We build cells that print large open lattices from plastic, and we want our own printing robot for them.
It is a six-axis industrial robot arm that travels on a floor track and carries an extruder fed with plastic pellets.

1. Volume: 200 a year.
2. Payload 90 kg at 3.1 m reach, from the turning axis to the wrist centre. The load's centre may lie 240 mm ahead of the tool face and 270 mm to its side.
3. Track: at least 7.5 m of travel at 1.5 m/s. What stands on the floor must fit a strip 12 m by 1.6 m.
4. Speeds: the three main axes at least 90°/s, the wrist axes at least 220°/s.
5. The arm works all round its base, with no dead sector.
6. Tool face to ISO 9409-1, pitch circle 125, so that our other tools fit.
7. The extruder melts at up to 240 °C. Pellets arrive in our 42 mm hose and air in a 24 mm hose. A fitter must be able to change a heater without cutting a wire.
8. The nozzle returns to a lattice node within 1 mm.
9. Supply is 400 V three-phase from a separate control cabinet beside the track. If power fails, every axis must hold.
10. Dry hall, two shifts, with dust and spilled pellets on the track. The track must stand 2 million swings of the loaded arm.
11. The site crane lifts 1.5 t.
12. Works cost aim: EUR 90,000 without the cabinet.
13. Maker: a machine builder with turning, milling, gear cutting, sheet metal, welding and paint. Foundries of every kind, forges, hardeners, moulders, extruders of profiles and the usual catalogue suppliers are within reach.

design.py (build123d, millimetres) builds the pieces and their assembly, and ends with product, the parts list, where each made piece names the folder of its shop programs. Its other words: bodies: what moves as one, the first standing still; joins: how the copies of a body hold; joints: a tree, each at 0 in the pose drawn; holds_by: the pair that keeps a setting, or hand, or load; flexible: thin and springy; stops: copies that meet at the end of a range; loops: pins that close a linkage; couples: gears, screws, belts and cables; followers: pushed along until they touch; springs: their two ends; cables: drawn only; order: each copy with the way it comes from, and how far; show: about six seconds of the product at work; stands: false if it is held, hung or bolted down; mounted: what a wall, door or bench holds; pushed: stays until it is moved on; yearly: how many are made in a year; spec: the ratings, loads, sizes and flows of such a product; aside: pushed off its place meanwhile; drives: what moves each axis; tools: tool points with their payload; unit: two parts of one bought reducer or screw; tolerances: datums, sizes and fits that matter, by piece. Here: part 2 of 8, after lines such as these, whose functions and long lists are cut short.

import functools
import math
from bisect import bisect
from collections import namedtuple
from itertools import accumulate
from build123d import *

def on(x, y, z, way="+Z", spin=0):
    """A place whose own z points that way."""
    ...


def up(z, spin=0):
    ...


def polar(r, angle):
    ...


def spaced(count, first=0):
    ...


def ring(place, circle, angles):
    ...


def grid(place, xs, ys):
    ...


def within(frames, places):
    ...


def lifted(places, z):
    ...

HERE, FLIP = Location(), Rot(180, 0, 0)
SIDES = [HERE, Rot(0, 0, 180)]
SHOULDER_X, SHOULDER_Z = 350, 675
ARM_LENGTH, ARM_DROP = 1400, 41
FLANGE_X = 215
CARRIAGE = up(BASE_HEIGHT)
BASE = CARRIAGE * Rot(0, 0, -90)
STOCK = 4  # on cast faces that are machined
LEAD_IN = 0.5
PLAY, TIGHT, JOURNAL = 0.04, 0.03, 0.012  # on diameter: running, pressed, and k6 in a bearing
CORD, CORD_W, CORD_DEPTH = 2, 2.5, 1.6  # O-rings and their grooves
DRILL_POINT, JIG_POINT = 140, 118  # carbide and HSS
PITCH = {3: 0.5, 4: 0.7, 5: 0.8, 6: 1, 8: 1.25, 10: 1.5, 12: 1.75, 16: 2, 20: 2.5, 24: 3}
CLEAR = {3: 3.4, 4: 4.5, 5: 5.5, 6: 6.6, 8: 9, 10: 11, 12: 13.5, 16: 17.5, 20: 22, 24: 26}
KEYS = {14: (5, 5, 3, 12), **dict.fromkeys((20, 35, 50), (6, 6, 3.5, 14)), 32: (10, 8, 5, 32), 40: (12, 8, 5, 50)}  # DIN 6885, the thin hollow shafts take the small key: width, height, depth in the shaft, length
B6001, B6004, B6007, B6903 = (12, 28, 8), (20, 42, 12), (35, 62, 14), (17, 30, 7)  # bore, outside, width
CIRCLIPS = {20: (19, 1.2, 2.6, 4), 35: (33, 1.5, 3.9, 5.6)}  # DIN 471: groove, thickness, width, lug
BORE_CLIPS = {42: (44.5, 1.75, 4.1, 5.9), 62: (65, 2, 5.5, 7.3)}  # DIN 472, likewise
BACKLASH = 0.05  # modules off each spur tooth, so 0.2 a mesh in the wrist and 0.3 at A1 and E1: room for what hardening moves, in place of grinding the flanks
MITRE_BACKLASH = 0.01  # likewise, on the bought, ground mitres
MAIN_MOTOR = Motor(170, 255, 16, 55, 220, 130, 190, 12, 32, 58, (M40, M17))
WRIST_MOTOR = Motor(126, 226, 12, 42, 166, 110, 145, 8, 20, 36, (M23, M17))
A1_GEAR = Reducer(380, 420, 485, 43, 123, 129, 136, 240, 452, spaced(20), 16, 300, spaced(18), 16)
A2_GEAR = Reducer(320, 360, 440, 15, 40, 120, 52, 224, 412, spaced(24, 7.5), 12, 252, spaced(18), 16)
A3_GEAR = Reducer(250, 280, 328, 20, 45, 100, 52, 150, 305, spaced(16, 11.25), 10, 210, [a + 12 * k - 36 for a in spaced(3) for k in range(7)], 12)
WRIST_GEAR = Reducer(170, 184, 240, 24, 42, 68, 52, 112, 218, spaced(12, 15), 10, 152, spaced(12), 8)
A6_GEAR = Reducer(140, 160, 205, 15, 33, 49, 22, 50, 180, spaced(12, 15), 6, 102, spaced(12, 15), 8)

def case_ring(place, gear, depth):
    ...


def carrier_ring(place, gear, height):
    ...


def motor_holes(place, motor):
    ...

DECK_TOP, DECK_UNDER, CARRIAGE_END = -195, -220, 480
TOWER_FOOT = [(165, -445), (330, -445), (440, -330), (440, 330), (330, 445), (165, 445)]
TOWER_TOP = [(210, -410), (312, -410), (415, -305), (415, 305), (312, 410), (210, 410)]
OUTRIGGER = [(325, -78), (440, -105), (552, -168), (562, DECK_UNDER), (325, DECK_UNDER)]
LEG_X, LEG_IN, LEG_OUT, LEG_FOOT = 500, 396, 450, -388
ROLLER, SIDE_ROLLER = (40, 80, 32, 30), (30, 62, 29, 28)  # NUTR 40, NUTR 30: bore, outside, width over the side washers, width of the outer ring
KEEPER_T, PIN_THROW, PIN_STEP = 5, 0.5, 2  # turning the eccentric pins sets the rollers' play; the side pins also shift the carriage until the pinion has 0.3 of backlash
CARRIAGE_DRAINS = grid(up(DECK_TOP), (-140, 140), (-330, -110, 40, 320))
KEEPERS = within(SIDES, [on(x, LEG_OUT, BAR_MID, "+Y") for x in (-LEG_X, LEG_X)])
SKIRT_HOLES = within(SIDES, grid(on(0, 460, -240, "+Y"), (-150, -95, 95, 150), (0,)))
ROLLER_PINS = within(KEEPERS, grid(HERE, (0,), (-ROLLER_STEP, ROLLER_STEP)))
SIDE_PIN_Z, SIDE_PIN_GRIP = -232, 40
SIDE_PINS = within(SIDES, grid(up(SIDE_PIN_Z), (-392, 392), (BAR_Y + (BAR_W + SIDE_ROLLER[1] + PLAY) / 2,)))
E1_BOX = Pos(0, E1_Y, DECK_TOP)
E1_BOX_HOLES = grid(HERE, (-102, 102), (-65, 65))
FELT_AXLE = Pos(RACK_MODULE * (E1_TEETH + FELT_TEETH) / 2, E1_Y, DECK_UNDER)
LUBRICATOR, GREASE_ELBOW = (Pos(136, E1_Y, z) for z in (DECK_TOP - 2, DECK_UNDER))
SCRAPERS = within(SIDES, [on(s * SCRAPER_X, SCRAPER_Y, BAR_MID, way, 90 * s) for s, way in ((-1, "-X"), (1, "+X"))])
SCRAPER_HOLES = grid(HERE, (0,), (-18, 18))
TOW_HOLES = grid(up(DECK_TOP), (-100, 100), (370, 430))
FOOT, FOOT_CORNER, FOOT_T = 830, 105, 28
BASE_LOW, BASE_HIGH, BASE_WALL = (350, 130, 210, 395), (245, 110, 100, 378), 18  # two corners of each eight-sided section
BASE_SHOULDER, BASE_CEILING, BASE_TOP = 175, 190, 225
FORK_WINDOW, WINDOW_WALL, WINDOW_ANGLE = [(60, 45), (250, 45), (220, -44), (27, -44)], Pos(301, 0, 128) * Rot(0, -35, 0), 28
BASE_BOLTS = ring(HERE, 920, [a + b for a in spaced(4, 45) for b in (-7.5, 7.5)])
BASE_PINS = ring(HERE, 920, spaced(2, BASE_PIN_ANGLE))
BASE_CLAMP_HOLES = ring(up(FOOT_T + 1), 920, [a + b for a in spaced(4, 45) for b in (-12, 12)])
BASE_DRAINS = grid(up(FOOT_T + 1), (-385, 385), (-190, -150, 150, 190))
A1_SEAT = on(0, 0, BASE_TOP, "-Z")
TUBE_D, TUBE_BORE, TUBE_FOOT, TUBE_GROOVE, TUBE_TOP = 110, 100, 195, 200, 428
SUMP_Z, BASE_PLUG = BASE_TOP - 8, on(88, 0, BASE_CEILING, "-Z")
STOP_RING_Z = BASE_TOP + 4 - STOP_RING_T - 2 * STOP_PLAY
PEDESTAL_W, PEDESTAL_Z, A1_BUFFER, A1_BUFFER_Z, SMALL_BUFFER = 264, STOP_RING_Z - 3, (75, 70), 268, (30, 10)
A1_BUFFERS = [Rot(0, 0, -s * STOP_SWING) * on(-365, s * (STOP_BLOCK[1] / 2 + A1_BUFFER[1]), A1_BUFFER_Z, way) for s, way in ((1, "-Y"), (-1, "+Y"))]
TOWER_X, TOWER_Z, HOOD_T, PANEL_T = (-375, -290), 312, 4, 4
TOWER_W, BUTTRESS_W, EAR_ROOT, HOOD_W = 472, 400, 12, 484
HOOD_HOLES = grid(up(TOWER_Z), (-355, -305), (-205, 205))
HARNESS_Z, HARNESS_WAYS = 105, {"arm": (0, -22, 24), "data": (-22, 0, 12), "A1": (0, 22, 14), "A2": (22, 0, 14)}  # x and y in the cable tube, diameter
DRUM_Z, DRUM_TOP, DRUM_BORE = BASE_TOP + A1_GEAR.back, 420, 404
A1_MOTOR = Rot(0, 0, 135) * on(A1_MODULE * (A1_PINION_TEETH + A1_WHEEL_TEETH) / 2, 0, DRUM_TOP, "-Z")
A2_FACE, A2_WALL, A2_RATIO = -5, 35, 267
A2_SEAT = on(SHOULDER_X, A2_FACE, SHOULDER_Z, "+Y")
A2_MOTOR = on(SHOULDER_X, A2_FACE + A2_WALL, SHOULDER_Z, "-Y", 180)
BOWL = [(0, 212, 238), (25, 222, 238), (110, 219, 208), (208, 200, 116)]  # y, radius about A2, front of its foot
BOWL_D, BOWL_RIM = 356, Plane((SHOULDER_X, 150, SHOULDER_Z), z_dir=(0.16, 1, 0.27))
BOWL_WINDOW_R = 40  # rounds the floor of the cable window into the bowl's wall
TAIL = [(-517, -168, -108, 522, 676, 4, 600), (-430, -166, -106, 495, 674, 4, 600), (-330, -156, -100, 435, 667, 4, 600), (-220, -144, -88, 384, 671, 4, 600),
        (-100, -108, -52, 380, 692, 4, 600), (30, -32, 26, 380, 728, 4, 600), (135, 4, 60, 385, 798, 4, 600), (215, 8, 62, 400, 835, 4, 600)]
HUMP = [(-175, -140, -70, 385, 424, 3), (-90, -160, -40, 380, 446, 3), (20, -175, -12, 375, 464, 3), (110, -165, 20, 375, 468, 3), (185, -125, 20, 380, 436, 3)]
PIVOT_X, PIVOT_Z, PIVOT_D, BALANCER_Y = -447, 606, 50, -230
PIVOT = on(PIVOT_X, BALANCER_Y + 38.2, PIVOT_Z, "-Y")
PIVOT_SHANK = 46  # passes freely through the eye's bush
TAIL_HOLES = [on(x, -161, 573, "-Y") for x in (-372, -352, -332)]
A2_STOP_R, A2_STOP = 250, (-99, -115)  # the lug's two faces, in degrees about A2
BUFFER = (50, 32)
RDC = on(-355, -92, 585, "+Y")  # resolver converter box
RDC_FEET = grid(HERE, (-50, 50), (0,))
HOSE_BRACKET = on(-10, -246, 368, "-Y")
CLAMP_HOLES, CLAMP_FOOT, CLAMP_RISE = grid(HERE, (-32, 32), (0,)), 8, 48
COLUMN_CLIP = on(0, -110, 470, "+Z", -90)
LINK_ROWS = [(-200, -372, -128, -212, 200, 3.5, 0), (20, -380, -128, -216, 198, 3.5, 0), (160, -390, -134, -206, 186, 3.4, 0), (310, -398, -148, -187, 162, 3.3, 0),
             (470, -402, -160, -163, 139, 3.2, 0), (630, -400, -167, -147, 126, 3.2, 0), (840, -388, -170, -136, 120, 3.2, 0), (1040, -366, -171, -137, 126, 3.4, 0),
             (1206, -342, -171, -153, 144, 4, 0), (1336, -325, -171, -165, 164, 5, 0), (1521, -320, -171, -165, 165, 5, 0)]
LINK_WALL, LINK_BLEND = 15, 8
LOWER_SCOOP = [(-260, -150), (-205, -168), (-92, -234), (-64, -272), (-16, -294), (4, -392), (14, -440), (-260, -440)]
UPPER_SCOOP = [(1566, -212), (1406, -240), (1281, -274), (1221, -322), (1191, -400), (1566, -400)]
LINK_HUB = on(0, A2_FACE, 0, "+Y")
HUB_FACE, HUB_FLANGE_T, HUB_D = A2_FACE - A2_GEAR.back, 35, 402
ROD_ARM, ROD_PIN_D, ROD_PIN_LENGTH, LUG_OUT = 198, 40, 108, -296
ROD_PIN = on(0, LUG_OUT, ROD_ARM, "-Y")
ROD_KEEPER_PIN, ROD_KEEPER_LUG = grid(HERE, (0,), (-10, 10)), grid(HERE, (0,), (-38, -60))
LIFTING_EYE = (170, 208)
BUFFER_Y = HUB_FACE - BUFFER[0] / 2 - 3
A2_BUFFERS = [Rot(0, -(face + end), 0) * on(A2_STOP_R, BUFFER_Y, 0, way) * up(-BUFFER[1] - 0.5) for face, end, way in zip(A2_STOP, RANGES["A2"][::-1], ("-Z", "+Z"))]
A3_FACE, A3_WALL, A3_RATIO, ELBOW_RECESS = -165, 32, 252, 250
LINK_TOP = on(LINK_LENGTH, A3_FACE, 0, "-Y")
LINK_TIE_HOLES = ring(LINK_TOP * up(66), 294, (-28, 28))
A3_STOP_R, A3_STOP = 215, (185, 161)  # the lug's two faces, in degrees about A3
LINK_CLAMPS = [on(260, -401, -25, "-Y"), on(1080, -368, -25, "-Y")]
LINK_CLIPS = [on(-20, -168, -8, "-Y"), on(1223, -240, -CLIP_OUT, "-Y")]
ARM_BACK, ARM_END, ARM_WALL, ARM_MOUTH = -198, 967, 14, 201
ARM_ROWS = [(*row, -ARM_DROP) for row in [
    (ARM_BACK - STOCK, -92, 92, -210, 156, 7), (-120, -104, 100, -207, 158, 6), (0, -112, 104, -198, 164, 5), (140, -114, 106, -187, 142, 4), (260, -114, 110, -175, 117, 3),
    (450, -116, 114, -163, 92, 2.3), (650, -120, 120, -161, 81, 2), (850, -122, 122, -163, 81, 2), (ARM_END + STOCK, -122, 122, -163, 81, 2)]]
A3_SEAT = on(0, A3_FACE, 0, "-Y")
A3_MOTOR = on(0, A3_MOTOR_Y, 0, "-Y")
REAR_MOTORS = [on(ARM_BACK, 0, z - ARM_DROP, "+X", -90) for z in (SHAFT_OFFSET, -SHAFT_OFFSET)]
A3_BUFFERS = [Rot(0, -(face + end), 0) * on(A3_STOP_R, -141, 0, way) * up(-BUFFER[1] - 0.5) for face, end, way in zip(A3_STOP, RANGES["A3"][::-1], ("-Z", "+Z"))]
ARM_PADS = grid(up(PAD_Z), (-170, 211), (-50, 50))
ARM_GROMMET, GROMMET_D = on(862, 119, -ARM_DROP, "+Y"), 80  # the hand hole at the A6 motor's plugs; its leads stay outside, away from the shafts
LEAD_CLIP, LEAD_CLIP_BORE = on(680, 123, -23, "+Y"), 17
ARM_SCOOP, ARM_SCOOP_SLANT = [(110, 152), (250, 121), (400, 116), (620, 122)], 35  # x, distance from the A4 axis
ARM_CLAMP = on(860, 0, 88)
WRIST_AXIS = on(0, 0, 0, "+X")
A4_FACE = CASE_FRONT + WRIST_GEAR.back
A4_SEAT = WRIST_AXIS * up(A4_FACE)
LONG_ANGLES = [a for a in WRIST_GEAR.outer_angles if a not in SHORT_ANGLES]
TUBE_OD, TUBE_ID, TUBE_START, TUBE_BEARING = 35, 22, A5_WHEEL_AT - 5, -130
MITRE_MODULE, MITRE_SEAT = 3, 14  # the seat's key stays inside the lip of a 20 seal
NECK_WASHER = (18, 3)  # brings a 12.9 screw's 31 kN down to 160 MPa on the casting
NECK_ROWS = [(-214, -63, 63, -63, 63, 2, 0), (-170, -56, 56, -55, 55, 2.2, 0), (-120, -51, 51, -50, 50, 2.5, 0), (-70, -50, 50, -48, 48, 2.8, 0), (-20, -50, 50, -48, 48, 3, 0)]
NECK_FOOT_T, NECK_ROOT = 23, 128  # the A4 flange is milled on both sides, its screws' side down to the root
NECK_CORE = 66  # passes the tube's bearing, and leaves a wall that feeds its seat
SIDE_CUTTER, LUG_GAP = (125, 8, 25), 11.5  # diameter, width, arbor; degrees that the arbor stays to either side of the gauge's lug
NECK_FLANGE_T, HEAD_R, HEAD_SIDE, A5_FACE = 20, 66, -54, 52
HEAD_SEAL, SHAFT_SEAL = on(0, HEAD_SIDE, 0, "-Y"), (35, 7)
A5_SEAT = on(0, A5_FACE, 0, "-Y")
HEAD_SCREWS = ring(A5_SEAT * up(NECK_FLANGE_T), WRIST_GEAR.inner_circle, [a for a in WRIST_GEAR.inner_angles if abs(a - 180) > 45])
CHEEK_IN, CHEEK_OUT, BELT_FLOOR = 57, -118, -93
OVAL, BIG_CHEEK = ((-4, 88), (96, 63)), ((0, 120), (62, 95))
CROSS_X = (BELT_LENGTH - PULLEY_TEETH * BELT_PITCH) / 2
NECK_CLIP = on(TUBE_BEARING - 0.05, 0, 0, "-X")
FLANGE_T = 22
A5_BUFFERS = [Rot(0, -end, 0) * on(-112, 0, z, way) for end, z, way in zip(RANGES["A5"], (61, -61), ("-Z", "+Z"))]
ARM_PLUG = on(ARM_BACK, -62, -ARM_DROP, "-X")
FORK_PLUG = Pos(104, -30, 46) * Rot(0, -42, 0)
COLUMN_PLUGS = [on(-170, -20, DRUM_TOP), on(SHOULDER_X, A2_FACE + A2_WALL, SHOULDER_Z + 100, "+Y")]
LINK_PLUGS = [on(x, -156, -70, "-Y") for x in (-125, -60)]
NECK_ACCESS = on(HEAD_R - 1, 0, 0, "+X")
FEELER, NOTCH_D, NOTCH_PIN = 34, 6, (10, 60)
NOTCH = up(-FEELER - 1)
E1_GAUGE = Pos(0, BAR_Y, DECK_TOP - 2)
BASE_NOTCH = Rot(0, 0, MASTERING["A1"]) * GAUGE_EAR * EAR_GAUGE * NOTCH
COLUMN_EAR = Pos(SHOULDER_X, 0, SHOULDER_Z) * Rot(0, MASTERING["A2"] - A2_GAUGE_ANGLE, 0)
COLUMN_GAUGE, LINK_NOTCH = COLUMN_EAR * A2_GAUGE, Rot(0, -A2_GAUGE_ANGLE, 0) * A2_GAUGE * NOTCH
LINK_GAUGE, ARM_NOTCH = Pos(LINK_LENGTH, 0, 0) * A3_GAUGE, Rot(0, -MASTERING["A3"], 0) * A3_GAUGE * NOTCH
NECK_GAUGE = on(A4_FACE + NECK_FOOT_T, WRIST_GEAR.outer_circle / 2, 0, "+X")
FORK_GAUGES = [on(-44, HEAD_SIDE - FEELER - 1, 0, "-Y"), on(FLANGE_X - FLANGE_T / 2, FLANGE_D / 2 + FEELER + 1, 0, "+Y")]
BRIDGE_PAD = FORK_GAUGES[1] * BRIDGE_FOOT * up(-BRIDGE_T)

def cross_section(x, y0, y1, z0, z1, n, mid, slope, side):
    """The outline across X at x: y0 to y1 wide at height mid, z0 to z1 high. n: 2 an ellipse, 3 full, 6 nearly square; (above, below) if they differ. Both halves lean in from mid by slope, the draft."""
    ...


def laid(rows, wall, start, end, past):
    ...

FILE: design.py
def body(rows, wall=0.0, start=None, end=None, side=0, past=1.0, draft=1.5, at=Plane.XY):
    """A smooth solid along X through rows (x, y0, y1, z0, z1, n, mid); n and mid may be left off; mid = z0 (a flat bottom) is for solid bodies with square or dome ends only.
    start, end: (depth, "dome", "y", "z" or "flat") closes that end inside the first or last x, round or with an edge radius, and the next row lies further in than depth; None cuts it square and leaves it open.
    With wall: the room inside, which runs past an open end. side: 1 or -1 gives only what lies above or below mid; a room then reaches 1 past it, so that a half shell is the one less the other. at: where X, Y and Z lie."""
    rows = [(*r[:6], r[6] - side * bool(wall)) for r in laid(rows, wall, start, end, past)]
    near = [(rows[max(k - 1, 0)], rows[min(k + 1, len(rows) - 1)]) for k in range(len(rows))]
    steep = [min(math.hypot(1, max(abs(b[1] - a[1]), abs(b[2] - a[2])) / (b[0] - a[0])), 4) for a, b in near]
    return Solid.make_loft([at * cross_section(*r, math.tan(math.radians(draft)) * s, side) for r, s in zip(rows, steep)])


def faceted(rows, wall=0.0, start=None, end=None):
    """The same as a body of eight flats with blended creases; the higher n, the narrower the four slanted flats."""
    sections = []
    for x, y0, y1, z0, z1, (n, _), _ in laid(rows, wall, start, end, 1):
        half = [(1, 1 - 1.05 / n), (1 - 1.9 / n, 1), (1.9 / n - 1, 1), (-1, 1 - 1.05 / n)]
        corners = [Vector(x, (y0 + y1 + s * u * (y1 - y0)) / 2, (z0 + z1 + s * v * (z1 - z0)) / 2) for s in (1, -1) for u, v in half]
        blends = [(c + (corners[k - 1] - c) * 0.14, c, c + (corners[k - 7] - c) * 0.14) for k, c in enumerate(corners)]
        sections.append(Wire([edge for k, blend in enumerate(blends) for edge in (Edge.make_bezier(*blend), Edge.make_line(blend[2], blends[k - 7][0]))]))
    return Solid.make_loft(sections)


# ---- Features. Each works on the piece that is being built, and notes in OPERATIONS what a machine must cut.

OPERATIONS = []
CUT, KEEP = Mode.SUBTRACT, Mode.INTERSECT


def listed(places):
    return places if isinstance(places, list) else [places]


def outline(points, r=0):
    face = Face(Wire.make_polygon([(*p, 0) for p in points]))
    face = face if face.normal_at().Z > 0 else Face(Wire.make_polygon([(*p, 0) for p in points[::-1]]))
    return face.fillet_2d(r, face.vertices()) if r else face


def mirrored(side):
    """A row of points at +y, and back at -y."""
    return side + [(x, -y) for x, y in side[::-1]]


def oblong(x0, x1, y0, y1, r=0):
    return outline([(x0, y0), (x1, y0), (x1, y1), (x0, y1)], r)


def centred(w, h, r=0):
    return oblong(-w / 2, w / 2, -h / 2, h / 2, r)


def disc(d):
    return Face(Wire.make_circle(d / 2))


def hexagon(flats):
    return outline([polar(flats / math.sqrt(3), a) for a in spaced(6)])


def oval(ends, inset=0):
    """Two circles on x, each (centre, radius), joined by their tangents."""
    (x0, r0), (x1, r1) = ends
    lean = math.degrees(math.acos((r0 - r1) / (x1 - x0)))
    a, b = ([Vector(x, 0) + Vector(*polar(r - inset, t)) for t in (lean, apex, -lean)] for (x, r), apex in zip(ends, (180, 0)))
    face = Face(Wire([Edge.make_three_point_arc(*a), Edge.make_line(a[2], b[2]), Edge.make_three_point_arc(*b[::-1]), Edge.make_line(b[0], a[0])]))
    return face


def ring_solid(points):
    """What a closed row of (diameter, z) sweeps about z."""
    return Solid.revolve(Face(Wire.make_polygon([(d / 2, 0, z) for d, z in points])), 360, Axis.Z)


def put_in(solid, places, mode=Mode.ADD):
    add([place * solid for place in listed(places)], mode=mode)


def extruded(face, z0, z1, places=HERE, mode=Mode.ADD):
    put_in(Solid.extrude(up(z0) * face, (0, 0, z1 - z0)), places, mode)


def revolved(points, places=HERE, mode=Mode.ADD):
    put_in(ring_solid(points), places, mode)


def lofted(faces, places=HERE, mode=Mode.ADD, ruled=True):
    put_in(Solid.make_loft([(up(z) * face).outer_wire() for z, face in faces], ruled), places, mode)


def boss(d, z0, z1, places=HERE, mode=Mode.ADD, d1=None):
    revolved([(0, z0), (d, z0), (d1 or d, z1), (0, z1)], places, mode)


def steps(z, *lengths):
    """A stepped contour from z: each (diameter, end)."""
    starts = [z, *(end for _, end in lengths)]
    return [point for start, (d, end) in zip(starts, lengths) for point in ((d, start), (d, end))]


def broken(contour, outward, edge):
    """The contour with a lead-in on each square outside corner."""
    row = [(contour[0][0] - 9 * outward, contour[0][1]), *contour, (contour[-1][0] - 9 * outward, contour[-1][1])]
    out = []
    for (d0, z0), (d, z), (d1, z1) in zip(row, row[1:], row[2:]):
        if z0 == z and d1 == d and (d - d0) * outward > 2 * edge:
            out += [(d - 2 * edge * outward, z), (d, z + edge)]
        elif z1 == z and d0 == d and (d - d1) * outward > 2 * edge:
            out += [(d, z - edge), (d - 2 * edge * outward, z)]
        else:
            out.append((d, z))
    return out


def turned(outside, inside=None, edge=LEAD_IN):
    """A lathe piece about z from its outer contour and its bore, a contour or a diameter."""
    z0, z1 = outside[0][1], outside[-1][1]
    inside = steps(z0, (inside, z1)) if isinstance(inside, (int, float)) else inside
    outside, inside = broken(outside, 1, edge), inside and broken(inside, -1, edge)
    OPERATIONS.append(dict(kind="turn", outside=outside, inside=inside))
    revolved(outside + (inside or [(0, z0), (0, z1)])[::-1])


def machined(kind, solid, places, **sizes):
    OPERATIONS.append(dict(kind=kind, places=listed(places), **sizes))
    put_in(solid, places, CUT)


def clip_grooves(shaft, *zs):
    root, t = CIRCLIPS[shaft][:2]
    machined("groove", ring_solid([(root, -0.05), (shaft + 1, -0.05), (shaft + 1, t + 0.05), (root, t + 0.05)]), [up(z) for z in zs], d=shaft, root=root, z0=-0.05, z1=t + 0.05)


def bore_grooves(places, bore):
    root, t = BORE_CLIPS[bore][:2]
    machined("back", ring_solid([(0, 0), (root, 0), (root, -t - 0.1), (0, -t - 0.1)]), lifted(listed(places), t + 0.05), d=root, hole=bore, cutter=(bore - 10, t + 0.1, 20))


def point_of(d, angle=DRILL_POINT):
    return d / 2 / math.tan(math.radians(angle / 2))


def drilled(places, d, depth, ream=False, point=DRILL_POINT):
    machined("ream" if ream else "drill", ring_solid([(0, 0), (d, 0), (d, -depth), (0, -depth - point_of(d, point))]), places, d=d, depth=depth)


def tapped(places, d, depth, pitch=None, hole=None, point=DRILL_POINT):
    pitch = pitch or PITCH[d]
    core, hole = round(d - pitch, 1), hole or depth + 3 * pitch
    shape = ring_solid([(0, 0), (d, 0), (d, -depth), (core, -depth), (core, -hole), (0, -hole - point_of(core, point))])
    machined("tap", shape, places, d=d, depth=depth, pitch=pitch, core=core, hole=hole)


def bored(places, d, depth, core=0):
    """A round pocket; core is the hole that is there already."""
    machined("round", ring_solid([(0, 0), (d, 0), (d, -depth), (0, -depth)]), places, d=d, top=0, floor=-depth, core=core)


def seat(places, d, depth, core=0, lead_in=True):
    """An H7 bore."""
    mouth = [(d + 2 * LEAD_IN, 0), (d, -LEAD_IN)] if lead_in else [(d, 0)]
    machined("round", ring_solid([(0, 0), *mouth, (d, -depth), (0, -depth)]), places, d=d, top=0, floor=-depth, core=core, fit=True, lead_in=lead_in)


def sealed_seat(place, d, depth, core=0, lead_in=True):
    """An H7 bore with a recess for an O-ring at its mouth."""
    bored(place, d + 2 * CORD_W, CORD_DEPTH, core)
    seat(place * up(-CORD_DEPTH), d, depth - CORD_DEPTH, core, lead_in)


def back_faced(place, d, stock, hole=MAIN_MOTOR.pilot, cutter=SIDE_CUTTER):
    """Cut from behind, through a bore. cutter: diameter, width, neck."""
    machined("back", ring_solid([(0, 0), (d, 0), (d, -stock), (0, -stock)]), place, d=d, hole=hole, cutter=cutter)


def under_faced(place, root, rim, stock, gap):
    """A flange's far side, cut from its rim down to the root by a side cutter that goes round it, but for a gap about x."""
    r, way_r = SIDE_CUTTER[0] / 2, (root + SIDE_CUTTER[0]) / 2
    x, y = polar(way_r, gap)
    (ax, ay), cusp = polar(root / 2, gap), (x - math.sqrt(r ** 2 - y ** 2), 0)
    bx, by, _ = Vector(x, y) - Vector(*polar(r, 1.5 * gap))
    left = Wire([Edge.make_three_point_arc((ax, ay), (-root / 2, 0), (ax, -ay)), *(Edge.make_three_point_arc((ax, s * ay), (bx, s * by), cusp) for s in (-1, 1))])
    machined("under", Solid.extrude(Face(Wire.make_circle(way_r), [left]), (0, 0, -stock)), place, root=root, rim=rim, gap=gap, cutter=SIDE_CUTTER)


def gauge_hole(place, wall):
    tapped(place, 8, 13, hole=wall + 5, point=JIG_POINT)


def notch(place, point=JIG_POINT):
    drilled(place, NOTCH_D, 1, point=point)


def cord_groove(d, z, end):
    """The steps of a land up to its end, with an O-ring's groove at z."""
    return (d, z - CORD_W / 2), (round(d) - 2 * CORD_DEPTH, z + CORD_W / 2), (d, end)


def faced(places, d, core=0, stock=STOCK):
    machined("round", ring_solid([(0, 0), (d, 0), (d, stock + 1), (0, stock + 1)]), places, d=d, top=stock + 1, floor=0, core=core)


def pocket(places, w, h, depth, r=11):
    machined("oblong", Solid.extrude(centred(w, h, r), (0, 0, -depth)), places, w=w, h=h, r=r, top=0, floor=-depth)


def flat(places, w, h, stock=STOCK):
    pocket(lifted(listed(places), stock + 1), w, h, stock + 1)


def skimmed(place, length, width, stock):
    """A long, open face along x."""
    machined("strip", Solid.extrude(centred(length + 2, width + 2), (0, 0, stock + 1)), place, length=length, width=width, top=stock)


def key_shape(shaft):
    """A key with round ends, standing on its floor and lying along x."""
    w, h, _, length = KEYS[shaft]
    return Solid.extrude(centred(length, w, w / 2 - 0.01), (0, 0, h))


def key_place(shaft, z):
    return on(shaft / 2 - KEYS[shaft][2], 0, z, "+X")


def key_seat(shaft, *zs):
    w, _, depth, length = KEYS[shaft]
    machined("oblong", key_shape(shaft), [key_place(shaft, z) for z in zs], w=length, h=w, r=w / 2 - 0.01, top=depth, floor=0)


def keyway(shaft, z0, z1, place=HERE):
    w, h, depth, _ = KEYS[shaft]
    reach = shaft / 2 + h - depth + 0.3
    machined("broach", Solid.extrude(up(z0) * oblong(0, reach, -w / 2, w / 2), (0, 0, z1 - z0)), place, w=w, reach=reach, z0=z0, z1=z1)


def flank(module, teeth, backlash=BACKLASH):
    """An involute flank from root to tip: radius, and degrees from the middle of its tooth."""
    pitch, pressure = module * teeth / 2, math.radians(20)
    base, root, tip = pitch * math.cos(pressure), pitch - 1.25 * module, pitch + 1.25 * module
    half = module * (math.pi - 2 * backlash) / (4 * pitch) + math.tan(pressure) - pressure
    rolls = [(r, math.acos(min(base / r, 1))) for r in (root + (tip - root) * k / 10 for k in range(11))]
    return [(r, math.degrees(half - math.tan(a) + a)) for r, a in rolls]


def tooth_gap(sides):
    return Wire([*(Edge.make_spline(side) for side in sides), *(Edge.make_line(sides[0][k], sides[1][k]) for k in (0, -1))])


def hobbed(module, teeth, z0, z1):
    gap = tooth_gap([[Vector(*polar(r, s * (180 / teeth - a)), z0) for r, a in flank(module, teeth)] for s in (-1, 1)])
    machined("hob", Solid.extrude(Face(gap), (0, 0, z1 - z0)), [Rot(0, 0, a) for a in spaced(teeth, 180 / teeth)], module=module, teeth=teeth, z0=z0, z1=z1)


def mitre_point(gear, height, share=1):
    """Radius and z of a point so high over the pitch cone, at that share of the cone's length."""
    r = MITRE_MODULE * gear.teeth / 2
    return share * (r + height / math.sqrt(2)), share * (height / math.sqrt(2) - r)


def mitre_gap(gear, level):
    """A tooth gap's section at that z; all its lines run to the apex."""
    teeth = gear.teeth * math.sqrt(2)
    side = []
    for r, a in flank(MITRE_MODULE, teeth, MITRE_BACKLASH):
        radius, z = mitre_point(gear, r - MITRE_MODULE * teeth / 2)
        side.append(polar(radius / -z, 180 / gear.teeth - a * math.sqrt(2)))
    return tooth_gap([[Vector(-level * x, -level * s * y, level) for x, y in side] for s in (-1, 1)])


def folded(w, h, t):
    """The section of a sheet channel, w by h outside, standing on its back."""
    outer, inner = oblong(-w / 2, w / 2, 0, h), oblong(t - w / 2, w / 2 - t, t, h)
    return (outer.fillet_2d(2.5 * t, outer.vertices().sort_by(Axis.Y)[:2]) - inner.fillet_2d(1.5 * t, inner.vertices().sort_by(Axis.Y)[:2])).face()


def sector(r0, r1, angles):
    return outline([polar(r0, angles[0]), polar(r1, angles[0]), polar(r1, angles[1]), polar(r0, angles[1])], 4)


SIDE_VIEW = on(0, 0, 0, "-Y")  # sketches in x and z, extruded toward -y
END_VIEW = Location(Plane.YZ)  # sketches in y and z, extruded toward +x


# ---- Castings: each as its skin and the room that its cores leave, then machined

@functools.cache
def carriage_casting():
    corners = [SIDE_VIEW, SIDES[1] * SIDE_VIEW]
    with BuildPart() as skin:
        extruded(centred(690, 920, 12), DECK_UNDER, DECK_TOP - 2)
        lofted([(DECK_UNDER, outline(TOWER_FOOT, 25)), (STOCK, outline(TOWER_TOP, 25))], SIDES)
        for s in (-1, 1):
            with BuildPart() as outrigger:
                extruded(outline(OUTRIGGER), s * 300, s * (LEG_OUT - 2), corners)
                extruded(outline([(440, DECK_UNDER), (562, DECK_UNDER), (556, LEG_FOOT), (446, LEG_FOOT)]), s * (LEG_IN + 2), s * (LEG_OUT - 2), corners)
                fillet(outrigger.faces().group_by(Axis.Y)[0].edges() + outrigger.faces().group_by(Axis.Y)[-1].edges(), 12)
        extruded(oblong(-345, 345, 428, 460, 12), -303, DECK_UNDER, SIDES)
        extruded(oblong(-56, 56, -27, 33, 6), 2 - SIDE_PIN_GRIP, 14, SIDE_PINS)
        boss(SIDE_ROLLER[0] + 12, -SIDE_PIN_GRIP - 2, 0, SIDE_PINS)
        boss(ROLLER[0] + 14, LEG_IN - LEG_OUT - 2, -20, ROLLER_PINS)
        for s in (-1, 1):
            lofted([(DECK_TOP - 5, oblong(232, 312, s * 436, s * 446, 4)), (-8, oblong(238, 304, s * 405, s * 416, 4))], SIDES)
        extruded(outline([(150, DECK_TOP - 3), (168, DECK_TOP + 4), (175, DECK_TOP + 24), (185, DECK_TOP - 3)]), -412, 412, corners)
        extruded(oblong(-56, 56, -54, 0, 6), -8, 14, SIDE_PINS)
        lofted([(STOCK, oblong(-38, 38, -38, 90, 34)), (170, oblong(-43, 43, -42, 90, 38))], SIDE_PINS, CUT)
        extruded(centred(56, 176, 27), -8, STOCK, KEEPERS)
        extruded(centred(24, 60, 4), -12, 0, SCRAPERS)
        lofted([(400, oblong(-82, 82, -210, -48, 15)), (CARRIAGE_END, oblong(-78, 78, -208, -52, 15))], within(SIDES, [END_VIEW]))
        extruded(centred(240, 180, 12), -6, STOCK, E1_BOX)
        extruded(oblong(-125, 125, 350, 452, 12), DECK_TOP - 6, DECK_TOP + STOCK)
    with BuildPart() as room:
        low = outline([(190, -415), (315, -415), (415, -315), (415, 315), (315, 415), (190, 415)], 20)
        high = outline([(222, -392), (305, -392), (398, -298), (398, 298), (305, 392), (222, 392)], 20)
        lofted([(DECK_UNDER - 1, low), (-52, high)], SIDES)
        lofted([(-53, oblong(226, 394, -230, 230, 20)), (-20, oblong(232, 390, -220, 220, 20))], SIDES)
        lofted([(390, oblong(-62, 62, -190, -70, 10)), (CARRIAGE_END - 22, oblong(-58, 58, -188, -72, 10))], within(SIDES, [END_VIEW]))
        for s in (-1, 1):
            extruded(outline([(330, DECK_UNDER - 9), (330, -104), (435, -128), (532, -183), (538, DECK_UNDER - 9)], 8), s * 322, s * (LEG_IN - 28), corners)
            extruded(outline([(444, DECK_UNDER - 30), (444, -140), (526, -186), (530, DECK_UNDER - 30)], 8), s * 340, s * (LEG_IN - 6), corners)
        boss(MAIN_MOTOR.pilot - 2 * STOCK, -40, 20, E1_BOX)
        boss(ROLLER[1] + 10, -200, LEG_IN - LEG_OUT + 2, ROLLER_PINS[::2])
        boss(ROLLER[0] + 14, LEG_IN - LEG_OUT - 2, 0, ROLLER_PINS[::2], CUT)
    return skin.part, room.part


def cast(casting):
    skin, room = casting()
    add(skin)
    add(room, mode=CUT)


def make_carriage():
    with BuildPart() as carriage:
        cast(carriage_casting)
        drilled(CARRIAGE_DRAINS, 9, 28)
        flat(within(SIDES, [Pos(312, 0, 0)]), 230, 850)
        flat(E1_BOX, 260, 200)
        flat(Pos(0, 401, DECK_TOP), 270, 124)
        seat(E1_BOX, MAIN_MOTOR.pilot, 27, MAIN_MOTOR.pilot - 2 * STOCK)
        tapped(within([E1_BOX], E1_BOX_HOLES), 12, 29)
        tapped(TOW_HOLES, 12, 18, hole=32, point=JIG_POINT)
        tapped(BASE_BOLTS, 24, 36)
        drilled(within([CARRIAGE.inverse() * BASE], BASE_PINS), 20, 24, ream=True, point=JIG_POINT)
        flat(KEEPERS, 80, 200)
        seat(ROLLER_PINS, ROLLER[0] - PIN_STEP, LEG_OUT - LEG_IN + STOCK)
        faced(SIDE_PINS, 40)
        seat(SIDE_PINS, SIDE_ROLLER[0] - PIN_STEP, SIDE_PIN_GRIP + STOCK, lead_in=False)
        back_faced(lifted(ROLLER_PINS, LEG_IN - LEG_OUT), ROLLER[0] + 16, 3, ROLLER[0] - PIN_STEP, (36, 3, 16))
        back_faced(lifted(SIDE_PINS, -SIDE_PIN_GRIP), SIDE_ROLLER[0] + 13, 3, SIDE_ROLLER[0] - PIN_STEP, (27, 3, 11))
        tapped(SKIRT_HOLES, 8, 14, point=JIG_POINT)
        tapped(within(SCRAPERS, SCRAPER_HOLES), 6, 14, point=JIG_POINT)
        tapped(FELT_AXLE * FLIP, 8, 14, point=JIG_POINT)
        tapped(LUBRICATOR, 10, 26, 1)
        gauge_hole(E1_GAUGE, DECK_TOP - DECK_UNDER)
    return carriage.part


def eight_sided(corners, inset=0):
    x0, y0, x1, y1 = corners
    half = [(x1 - inset / 2, inset - y1), (x0 - inset, inset / 4 - y0), (x0 - inset, y0 - inset / 4), (x1 - inset / 2, y1 - inset)]
    return outline(half + [(-x, -y) for x, y in half], 40 - inset)


@functools.cache
def base_casting():
    edge, half, tower = FOOT / 2, PEDESTAL_W / 2, oblong(*TOWER_X, -TOWER_W / 2, TOWER_W / 2, 8)
    with BuildPart() as swing:
        extruded(outline(mirrored([tuple((A1_BUFFERS[0] * Pos(x, 0)).position)[:2] for x in (-60, 70)])), PEDESTAL_Z, TOWER_Z + 20)
        fillet(swing.edges().group_by(Axis.Z)[0].sort_by(SortBy.LENGTH)[:2], EAR_ROOT)
    with BuildPart() as skin:
        extruded(eight_sided((edge, edge - FOOT_CORNER, edge - FOOT_CORNER, edge)), -STOCK, FOOT_T + 1)
        extruded(centred(444, 900), -STOCK, 10, [HERE, Rot(0, 0, 90)], CUT)
        lofted([(FOOT_T, eight_sided(BASE_LOW)), (BASE_SHOULDER, eight_sided(BASE_HIGH)), (200, eight_sided((212, 90, 90, 215)))])
        boss(412, 180, STOP_RING_Z, d1=404)
        boss(A1_GEAR.carrier - 6, 180, BASE_TOP + STOCK)
        boss(30, -62, 0, BASE_NOTCH, d1=22)
        lofted([(FOOT_T, oblong(-378, -140, -half - 6, half + 6, 14)), (PEDESTAL_Z, oblong(-372, -140, -half, half, 14))])
        lofted([(FOOT_T, oblong(*TOWER_X, -BUTTRESS_W / 2, BUTTRESS_W / 2, 8)), (BASE_SHOULDER, tower), (TOWER_Z - 12, tower),
                (TOWER_Z + STOCK, oblong(*TOWER_X, 7 - TOWER_W / 2, TOWER_W / 2 - 7, 8))])
        lofted([(98, oblong(280, 308, -52, 52, 5)), (178, oblong(220, 252, -68, 68, 5)), (212, oblong(180, 215, -72, 72, 5))])
        extruded(outline([(240, 178), (262, 178), (322, 100), (290, 100)], 5), -8, 8, SIDE_VIEW)
        extruded(oblong(290, 324, -40, 40, 5), 94, 106)
    with BuildPart() as room:
        lofted([(-10, eight_sided((372, 134, 234, 398), BASE_WALL)), (BASE_SHOULDER - 12, eight_sided((250, 110, 106, 378), BASE_WALL))])
        boss(372, 150, BASE_CEILING - STOCK, d1=360)
        boss(TUBE_D - 2 * STOCK, 150, BASE_TOP + 20)
        for s in (-1, 1):
            extruded(outline([(s * t, h) for t, h in FORK_WINDOW], 12), -32, 20, within(SIDES, [Rot(0, 0, s * WINDOW_ANGLE) * WINDOW_WALL * END_VIEW]))
        extruded(oblong(-350, -215, 22 - half, half - 22, 14), -10, BASE_CEILING)
        extruded(outline([(-256, 150), (-252, 203), (-196, 203), (-186, 184), (-140, 184), (-140, 150)], 6), -86, 86, SIDE_VIEW)
        add(swing.part)
        boss(90, 340, 390, on(0, 0, HARNESS_Z, "-X"))
    return skin.part, room.part

def make_base():
    with BuildPart() as base:
        cast(base_casting)
        drilled(BASE_DRAINS, 9, 22)
        drilled(BASE_CLAMP_HOLES, 9, FOOT_T + STOCK + 2)
        flat(grid(FLIP, (-320, 320), (-320, 320)), 220, 220)
        faced(on(0, 0, BASE_CEILING, "-Z"), 332, TUBE_D - 2 * STOCK)
        faced(up(BASE_TOP), A1_GEAR.carrier + 4, TUBE_D - 2 * STOCK)
        sealed_seat(up(BASE_TOP), A1_GEAR.pilot, BASE_TOP - SUMP_Z, TUBE_D - 2 * STOCK)
        seat(up(SUMP_Z), TUBE_D, SUMP_Z - TUBE_FOOT, TUBE_D - 2 * STOCK)
        tapped(BASE_PLUG, 16, 14, 1.5, 28)
        drilled(within(carrier_ring(A1_SEAT, A1_GEAR, 0), [FLIP]), CLEAR[16], 36)
        faced(lifted(BASE_BOLTS, FOOT_T - 1), 48)
        bored(lifted(BASE_BOLTS, FOOT_T - 1), CLEAR[24], FOOT_T - 0.5)
        drilled(lifted(BASE_PINS, FOOT_T + 1), 20, FOOT_T + 4, ream=True)
        flat(grid(up(TOWER_Z), (-328,), (-198, 198)), 116, 100)
        tapped(HOOD_HOLES, 8, 21)
        tapped(A1_BUFFERS, 12, 20, point=JIG_POINT)
        notch(BASE_NOTCH)
    return base.part


def teardrop(radius, front):
    """The bowl seen from the side: round about A2, with a foot on the drum."""
    rim = [Vector(SHOULDER_X, SHOULDER_Z) + Vector(*polar(radius, a)) for a in (-56, 50, 152)]
    toe, heel = Vector(front, 372), Vector(40, 372)
    return Face(Wire([Edge.make_three_point_arc(*rim), Edge.make_line(rim[2], heel), Edge.make_line(heel, toe), Edge.make_line(toe, rim[0])]))


@functools.cache
def column_casting():
    shoulder = on(SHOULDER_X, 0, SHOULDER_Z, "-Y")
    with BuildPart() as bowl:
        lofted([(-y, teardrop(radius, front)) for y, radius, front in BOWL], SIDE_VIEW, ruled=False)
        split(bisect_by=BOWL_RIM, keep=Keep.BOTTOM)
        fillet(bowl.edges().group_by(Axis.Y)[0].sort_by(SortBy.LENGTH)[-1], 10)
    with BuildPart() as skin:
        revolved([(0, DRUM_Z - STOCK), (A1_GEAR.flange, DRUM_Z - STOCK), (A1_GEAR.flange, 387), (465, 398), (380, DRUM_TOP - 3), (0, DRUM_TOP - 3)])
        add(bowl.part)
        add(body(TAIL, start=(72, "y")))
        add(body(HUMP, start=(30, "dome"), end=(30, "dome")))
        extruded(centred(168, 168, 30), -STOCK, 45, A1_MOTOR)
        boss(A2_GEAR.carrier, -STOCK, 20, A2_SEAT)
        boss(132, -60, STOCK, PIVOT, d1=120)
        extruded(sector(A2_STOP_R - 24, A2_STOP_R + 28, A2_STOP), -40, BUFFER[0] / 2 - BUFFER_Y, shoulder)
        extruded(centred(140, 60, 12), -35, STOCK, RDC)
        extruded(centred(100, 34, 8), -20, 0, HOSE_BRACKET)
        boss(34, -20, 0, [COLUMN_PLUGS[0], COLUMN_CLIP])
        extruded(outline([(228, -30), (284, -30), (284, -12), (249, -12), (236, 28), (200, 28), (200, 2), (219, 2)], 3), -17, 17, COLUMN_EAR)
        extruded(oblong(SHOULDER_X - 32, SHOULDER_X + 32, 22, 76, 8), 875, 903)
        extruded(oblong(PIVOT_X - 26, PIVOT_X + 26, -156, -118, 6), 655, 683)
    with BuildPart() as window:
        extruded(outline([(20, 610), (260, 575), (260, 775), (20, 790)]), -230, -62, SIDE_VIEW)
        fillet(window.edges().group_by(Axis.Y)[0].sort_by(Axis.X)[1:3], BOWL_WINDOW_R)
    with BuildPart() as room:
        revolved([(0, A2_WALL + STOCK), (BOWL_D - 36, A2_WALL + STOCK), (BOWL_D - 8, A2_WALL + 20), (BOWL_D + 8, 230), (0, 230)], A2_SEAT)
        boss(MAIN_MOTOR.pilot - 2 * STOCK, -20, 60, A2_SEAT)
        add(window.part)
        extruded(outline([(78, 418), (250, 418), (400, 500), (190, 640), (128, 590)], 18), -175, -38, SIDE_VIEW)
        extruded(oblong(-62, 62, DRUM_TOP + 30, 545, 40), -110, 120, SIDE_VIEW)
        boss(36, -24, 0, COLUMN_CLIP, CUT)
        boss(124, DRUM_TOP - 3, 500)
        boss(TUBE_D + 6, 330, 450)
        revolved([(0, 330), (DRUM_BORE, 330), (DRUM_BORE, 378), (DRUM_BORE - 40, 394), (0, 394)])
        extruded(oblong(-60, 115, -132, -84, 22), 390, 432)
        boss(PIVOT_SHANK - 2 * STOCK, -51, 20, PIVOT)
        boss(MAIN_MOTOR.pilot - 2 * STOCK, -20, 90, A1_MOTOR)
        boss(MAIN_MOTOR.corner + 8, -80, -STOCK, A1_MOTOR)
        extruded(outline([(-330, 560), (-200, 505), (-150, 600), (-260, 612)], 18), 60, 180, SIDE_VIEW)
    return skin.part, room.part


def make_column():
    under, cored = on(0, 0, DRUM_Z, "-Z"), MAIN_MOTOR.pilot - 2 * STOCK
    with BuildPart() as column:
        cast(column_casting)
        faced(under, 500, DRUM_BORE)
        sealed_seat(under, A1_GEAR.body, 8, DRUM_BORE)
        faced(under * up(-50), 150, TUBE_D)
        seat(under * up(-50), 130, 12, TUBE_D)
        bored(A1_MOTOR * up(DRUM_TOP - DRUM_Z), MAIN_MOTOR.pilot, DRUM_TOP - DRUM_Z + STOCK + 1, cored)
        back_faced(A1_MOTOR, 226, STOCK + 1)
        back_faced(A1_MOTOR * up(CORD_DEPTH), MAIN_MOTOR.pilot + 2 * CORD_W, CORD_DEPTH)
        tapped(case_ring(A1_SEAT, A1_GEAR, A1_GEAR.back), 16, 29)
        tapped(motor_holes(A1_MOTOR, MAIN_MOTOR), 12, 17)
        faced(A2_SEAT * FLIP, A2_GEAR.carrier + 6, cored)
        sealed_seat(A2_SEAT * FLIP, A2_GEAR.pilot, 6, cored)
        drilled(within(carrier_ring(A2_SEAT, A2_GEAR, 0), [FLIP]), CLEAR[16], A2_WALL + STOCK + 1)
        faced(A2_MOTOR * FLIP, 282, cored)
        sealed_seat(A2_MOTOR * FLIP, MAIN_MOTOR.pilot, A2_WALL - 5, cored, lead_in=False)
        tapped(motor_holes(A2_MOTOR, MAIN_MOTOR), 12, 17)
        faced(PIVOT, 130)
        seat(PIVOT, PIVOT_SHANK, 55)
        flat(RDC, 160, 82)
        tapped(within([RDC], RDC_FEET), 6, 14)
        tapped(within([HOSE_BRACKET], CLAMP_HOLES), 8, 12)
        tapped(COLUMN_PLUGS, 16, 14, 1.5, 42)
        gauge_hole(COLUMN_GAUGE, 18)
        tapped(TAIL_HOLES, 6, 14, point=JIG_POINT)
        tapped(COLUMN_CLIP, 6, 12)
    return column.part


@functools.cache
def link_arm_casting():
    lug = outline([(-52, 110), (-52, ROD_ARM + 55), (50, ROD_ARM + 55), (150, 110)], 45)
    hub = on(0, HUB_FACE, 0, "-Y")
    with BuildPart() as skin:
        add(faceted(LINK_ROWS, start=(200, "y"), end=(165, "y")))
        extruded(outline(LOWER_SCOOP, 20), -300, 300, mode=CUT)
        fillet(skin.edges(Select.NEW), LINK_BLEND)
        extruded(outline(UPPER_SCOOP, 40), -300, 300, mode=CUT)
        with BuildPart(mode=CUT):
            boss(ELBOW_RECESS - 6, A3_WALL + STOCK, 200, LINK_TOP, d1=ELBOW_RECESS + 10)
            extruded(oblong(-175, -60, -62, 62, 40), 75, 200, LINK_TOP)
        fillet(skin.edges(Select.NEW), LINK_BLEND)
        revolved([(0, -STOCK), (A2_GEAR.flange, -STOCK), (A2_GEAR.flange, HUB_FLANGE_T - 5), (HUB_D + 6, HUB_FLANGE_T + 4), (HUB_D + 2, 108), (HUB_D - 22, 120), (0, 120)], hub)
        extruded(lug, 168, -LUG_OUT - 2, SIDE_VIEW)
        extruded(oblong(-30, 30, -82, 34, 28), -20, STOCK, ROD_PIN)
        extruded(oblong(-38, 38, -120, 70, 30), STOCK, 120, ROD_PIN, CUT)
        extruded(outline([(60, 190), (150, 250), (225, 250), (190, 90)], 34), 2, HUB_FLANGE_T - 5, hub)
        for pad in A2_BUFFERS:
            lofted([(0, oblong(-56, 27, -26, 26, 8)), (-45, oblong(-68, 14, -25, 25, 8)), (-115, oblong(-112, -64, -22, 22, 8))], pad)
        boss(A3_GEAR.carrier + 20, -STOCK, 25, LINK_TOP, d1=A3_GEAR.carrier + 50)
        extruded(sector(A3_STOP_R - 25, A3_STOP_R + 28, A3_STOP), -45, 30, LINK_TOP)
        boss(60, -34, 0, on(-160, -172, -150, "-Y"), d1=46)
        boss(56, -24, 0, LINK_GAUGE * Pos(-8, 0), d1=46)
        extruded(centred(100, 44, 12), -22, STOCK, LINK_CLAMPS)
    with BuildPart() as room:
        add(faceted([*LINK_ROWS[:-3], (1228, *LINK_ROWS[-3][1:])], LINK_WALL, start=(200, "y"), end=(30, "flat")))
        boss(HUB_D + 60, 0, 111, hub, CUT)
        with BuildPart(mode=CUT):  # the clevis's root is cored out behind its outer cheek and its end wall
            extruded(lug, 150, 400, SIDE_VIEW)
            extruded(oblong(24, 160, -420, LUG_OUT + 6, 12), 100, 300, mode=CUT)
            extruded(outline([(20, 100), (20, 116), (72, 122), (112, 240), (160, 240), (160, 100)], 7), 140, 410, SIDE_VIEW, CUT)
        boss(34, -20, 0, LINK_CLIPS[0], CUT)
        boss(A3_GEAR.carrier + 70, 0, A3_WALL + 12, LINK_TOP, CUT)
        extruded(oblong(52, 84, -42, 42, 15), A3_WALL - 6, A3_WALL + 10, [LINK_TOP * Rot(0, 0, a) for a in spaced(3)])
        boss(A2_GEAR.body - 2 * STOCK, -20, 30, hub)
        boss(A2_GEAR.body + 6, 28, 88, hub)
        boss(32, -10, 50, hub * Pos(*LIFTING_EYE))
        extruded(outline([(-230, 112), (52, 142), (78, 215), (60, 300), (-230, 300)], 15), -BALANCER_Y - 24, -BALANCER_Y + 24, SIDE_VIEW)
    return skin.part, room.part


def make_link_arm():
    hub = LINK_HUB * up(-A2_GEAR.back)
    with BuildPart() as link:
        cast(link_arm_casting)
        drilled(LINK_TIE_HOLES, 9, 72)
        drilled(LINK_PLUGS, 9, 30)
        faced(hub, A2_GEAR.flange + 6, A2_GEAR.body - 2 * STOCK)
        sealed_seat(hub, A2_GEAR.body, 30, A2_GEAR.body - 2 * STOCK)
        tapped(case_ring(LINK_HUB, A2_GEAR, A2_GEAR.back), 12, 22)
        faced(LINK_TOP * FLIP, A3_GEAR.carrier + 34)
        sealed_seat(LINK_TOP * FLIP, A3_GEAR.pilot, 6)
        drilled(within(carrier_ring(LINK_TOP, A3_GEAR, 0), [FLIP]), CLEAR[12], A3_WALL + STOCK + 1)
        faced(LINK_TOP * up(A3_WALL), 232)
        pocket(ROD_PIN * Pos(0, -22, STOCK + 1), 68, 128, STOCK + 1, 28)
        seat(ROD_PIN, ROD_PIN_D, ROD_PIN_LENGTH + 1)
        tapped(within([ROD_PIN], ROD_KEEPER_LUG), 8, 16)
        flat(LINK_CLAMPS, 110, 54)
        tapped(within(LINK_CLAMPS, CLAMP_HOLES), 8, 14, hole=30)
        tapped(LINK_PLUGS, 16, 14, 1.5, 26)
        gauge_hole(LINK_GAUGE, 24)
        notch(LINK_NOTCH)
        tapped(LINK_CLIPS, 6, 12)
        tapped(A2_BUFFERS, 8, 14)
    return link.part


def arm_scoop(wall=0):
    """The hollow along the forearm's lower right side, where it folds past the link arm."""
    line = [Vector(x, wall - r) for x, r in ARM_SCOOP]
    rim = Wire([Edge.make_spline(line), *Wire.make_polygon([line[-1], (line[-1].X, -200), (line[0].X, -200), line[0]], close=False).edges()])
    extruded(Face(rim), -130, 130, up(-ARM_DROP) * Rot(ARM_SCOOP_SLANT, 0, 0), CUT)


@functools.cache
def forearm_casting():
    face = A3_SEAT * up(-A3_GEAR.back)
    with BuildPart() as skin:
        add(body(ARM_ROWS))
        arm_scoop()
        revolved([(0, STOCK), (A3_GEAR.flange + 4, STOCK), (A3_GEAR.flange + 8, -45), (A3_GEAR.body, -75), (0, -75)], face)
        extruded(centred(186, 186, 30), -STOCK, 25, A3_MOTOR)
        boss(52, -90, STOCK, ARM_PADS, d1=40)
        extruded(centred(100, 44, 12), -18, STOCK, ARM_CLAMP)
        boss(GROMMET_D + 20, -25, STOCK, ARM_GROMMET, d1=GROMMET_D + 16)
        extruded(oblong(-14, 14, -14, 28, 6), -14, 0, LEAD_CLIP)
        extruded(oblong(-10, 22, -12, 12, 5), -75, 0, ARM_NOTCH)
        extruded(sector(A3_STOP_R - 24, A3_STOP_R + 26, (-8, 28)), 70, 156, SIDE_VIEW)
        for pad in A3_BUFFERS:
            extruded(centred(BUFFER[0] + 4, BUFFER[0] + 2, 6), -32, 0, pad)
    with BuildPart() as room:
        add(body([(ARM_BACK + 26, *ARM_ROWS[0][1:]), *ARM_ROWS[1:-1], (ARM_END - 40, *ARM_ROWS[-1][1:])], ARM_WALL))
        arm_scoop(ARM_WALL - 2)
        boss(A3_GEAR.flange + 20, -76, 10, face, CUT)
        extruded(centred(190, 190, 30), -10, 30, A3_MOTOR, CUT)
        boss(30, -50, 0, ARM_PLUG, CUT)
        boss(A3_GEAR.body - 2 * STOCK, -54, 20, face)
        boss(60, -100, 0, face)
        boss(MAIN_MOTOR.pilot - 2 * STOCK, -20, 60, A3_MOTOR)
        boss(WRIST_MOTOR.pilot - 2 * STOCK, -20, 50, REAR_MOTORS)
        boss(ARM_MOUTH - 2 * STOCK, -60, 20, on(ARM_END, 0, -ARM_DROP, "+X"))
        boss(GROMMET_D - 2 * STOCK, -40, 20, ARM_GROMMET)
    return skin.part, room.part


def make_forearm():
    face, mouth = A3_SEAT * up(-A3_GEAR.back), on(ARM_END, 0, -ARM_DROP, "+X")
    with BuildPart() as forearm:
        cast(forearm_casting)
        faced(face, A3_GEAR.flange + 12, A3_GEAR.body - 2 * STOCK)
        sealed_seat(face, A3_GEAR.body, 58, 60)
        seat(face * up(-58), 72, 8, 60)
        tapped(case_ring(A3_SEAT, A3_GEAR, A3_GEAR.back), 10, 23)
        flat(A3_MOTOR * FLIP, 200, 200)
        seat(A3_MOTOR * FLIP, MAIN_MOTOR.pilot, 8, MAIN_MOTOR.pilot - 2 * STOCK)
        tapped(motor_holes(A3_MOTOR, MAIN_MOTOR), 12, 21)
        flat(on(ARM_BACK, 0, -27, "-X"), 390, 210)
        seat(within(REAR_MOTORS, [FLIP]), WRIST_MOTOR.pilot, 8, WRIST_MOTOR.pilot - 2 * STOCK)
        tapped([hole for motor in REAR_MOTORS for hole in motor_holes(motor, WRIST_MOTOR)], 8, 17)
        faced(mouth, 256, ARM_MOUTH - 2 * STOCK)
        seat(mouth, ARM_MOUTH, 42, ARM_MOUTH - 2 * STOCK)
        tapped(ring(mouth, WRIST_GEAR.outer_circle, LONG_ANGLES), 10, 24)
        faced(ARM_PADS, 48)
        tapped(ARM_PADS, 10, 20)
        flat(ARM_CLAMP, 110, 54)
        tapped(within([ARM_CLAMP], CLAMP_HOLES), 8, 14)
        tapped(A3_BUFFERS, 8, 14)
        tapped(ARM_PLUG, 16, 14, 1.5, 72, point=JIG_POINT)
        faced(ARM_GROMMET, GROMMET_D + 24)
        bored(ARM_GROMMET, GROMMET_D, 22, GROMMET_D - 2 * STOCK)
        tapped(LEAD_CLIP, 6, 12, hole=22, point=JIG_POINT)
        notch(ARM_NOTCH)
    return forearm.part


@functools.cache
def wrist_neck_casting():
    with BuildPart() as skin:
        add(body(NECK_ROWS))
        extruded(oblong(-13, 13, -12, 22, 6), -22, 2, NECK_GAUGE)
        revolved([(0, -STOCK), (196, -STOCK), (196, 5), (186, NECK_FOOT_T + 2), (NECK_ROOT - 1, NECK_FOOT_T + 2), (116, NECK_FOOT_T + 9), (0, NECK_FOOT_T + 9)], A4_SEAT)
        span = A5_FACE - HEAD_SIDE
        revolved([(0, -STOCK), (178, -STOCK), (176, NECK_FLANGE_T + 2), (2 * HEAD_R, NECK_FLANGE_T + 2), (2 * HEAD_R - 2, span - 14),
                  (2 * HEAD_R - 12, span - 3), (2 * HEAD_R - 34, span + STOCK), (0, span + STOCK)], A5_SEAT)
    with BuildPart() as room:
        boss(WRIST_GEAR.pilot - 2 * STOCK, -20, 90, A5_SEAT)
        revolved([(0, A4_FACE - 20), *steps(A4_FACE - 20, (NECK_CORE, TUBE_BEARING - 6), (54, -30)), (0, -30)], WRIST_AXIS)
    return skin.part, room.part


def make_wrist_neck():
    with BuildPart() as neck:
        cast(wrist_neck_casting)
        faced(A4_SEAT * FLIP, 206, NECK_CORE)
        sealed_seat(A4_SEAT * FLIP, WRIST_GEAR.pilot, 6, NECK_CORE)
        bored(WRIST_AXIS * up(TUBE_BEARING - 7) * FLIP, B6007[1] - JOURNAL, B6007[2] + 7, 54)
        bore_grooves(NECK_CLIP, B6007[1])
        under_faced(A4_SEAT * up(NECK_FOOT_T, -90) * FLIP, NECK_ROOT, 196, 3, LUG_GAP)
        drilled(within(carrier_ring(A4_SEAT, WRIST_GEAR, 0), [FLIP]), CLEAR[8], NECK_FOOT_T + 1)
        faced(A5_SEAT * FLIP, 184, WRIST_GEAR.pilot - 2 * STOCK)
        sealed_seat(A5_SEAT * FLIP, WRIST_GEAR.pilot, 94)
        drilled(within(lifted(HEAD_SCREWS, -NECK_FLANGE_T), [FLIP]), CLEAR[8], NECK_FLANGE_T + 3)
        faced(HEAD_SEAL, 120)
        bored(HEAD_SEAL, 28, 13)
        seat(HEAD_SEAL, *SHAFT_SEAL, 28)
        faced(HEAD_SCREWS, NECK_WASHER[0] + 1, stock=2)
        tapped(NECK_ACCESS * up(1), 16, 14, 1.5)
        gauge_hole(NECK_GAUGE, 22)
        notch(FORK_GAUGES[0] * NOTCH, DRILL_POINT)
    return neck.part


@functools.cache
def wrist_fork_casting():
    nose, cheek = FLANGE_X - FLANGE_T - A6_GEAR.back, A5_FACE + WRIST_GEAR.front
    with BuildPart() as skin:
        extruded(oval(BIG_CHEEK), -100, -CHEEK_IN, SIDE_VIEW)
        fillet(skin.faces().sort_by(Axis.Y)[-1].edges(), 16)
        extruded(oval(OVAL), CHEEK_IN, STOCK - CHEEK_OUT, SIDE_VIEW)
        revolved([(0, 112), (90, 112), (124, 120), (194, 140), (208, 148), (208, nose + STOCK), (0, nose + STOCK)], WRIST_AXIS)
        boss(74, -62, 62, on(CROSS_X, 0, 0, "+Y"))
        extruded(outline([(CROSS_X - 14, 31), (CROSS_X - 14, -31), (146, -78), (146, 78)]), -62, 62, SIDE_VIEW)
        boss(184, 20, CHEEK_IN, on(0, 0, 0, "+Y"), CUT)
        boss(WRIST_GEAR.flange + 8, cheek + STOCK, 130, on(0, 0, 0, "+Y"), CUT)
        extruded(oblong(0, 102, -130, 130), -130, -cheek - STOCK, SIDE_VIEW, CUT)
        boss(26, -14, 0, FORK_PLUG)
        extruded(oblong(-14, 11, -24, 24, 4), -15, STOCK, BRIDGE_PAD)
        boss(SMALL_BUFFER[0] + 6, -12, 0, A5_BUFFERS)
    with BuildPart() as room:
        boss(WRIST_GEAR.body - 2 * STOCK, 40, 100, on(0, 0, 0, "+Y"))
        revolved([(0, -40), *steps(-40, (58, 6), (18, 30)), (0, 30)], on(CROSS_X, 0, 0, "+Y"))
        extruded(oval(OVAL, 24), STOCK - BELT_FLOOR, 20 - CHEEK_OUT, SIDE_VIEW)
        boss(28, CHEEK_OUT, -30, [on(x, 0, 0, "+Y") for x in (0, CROSS_X)])
        extruded(oblong(-40, 30, -29, 29, 6), CROSS_X, nose + 20, END_VIEW)
        extruded(oblong(10, 58, -29, 29, 6), CROSS_X + 11, nose + 20, END_VIEW)
        boss(A6_GEAR.body - 2 * STOCK, nose - 13, nose + 20, WRIST_AXIS)
    return skin.part, room.part
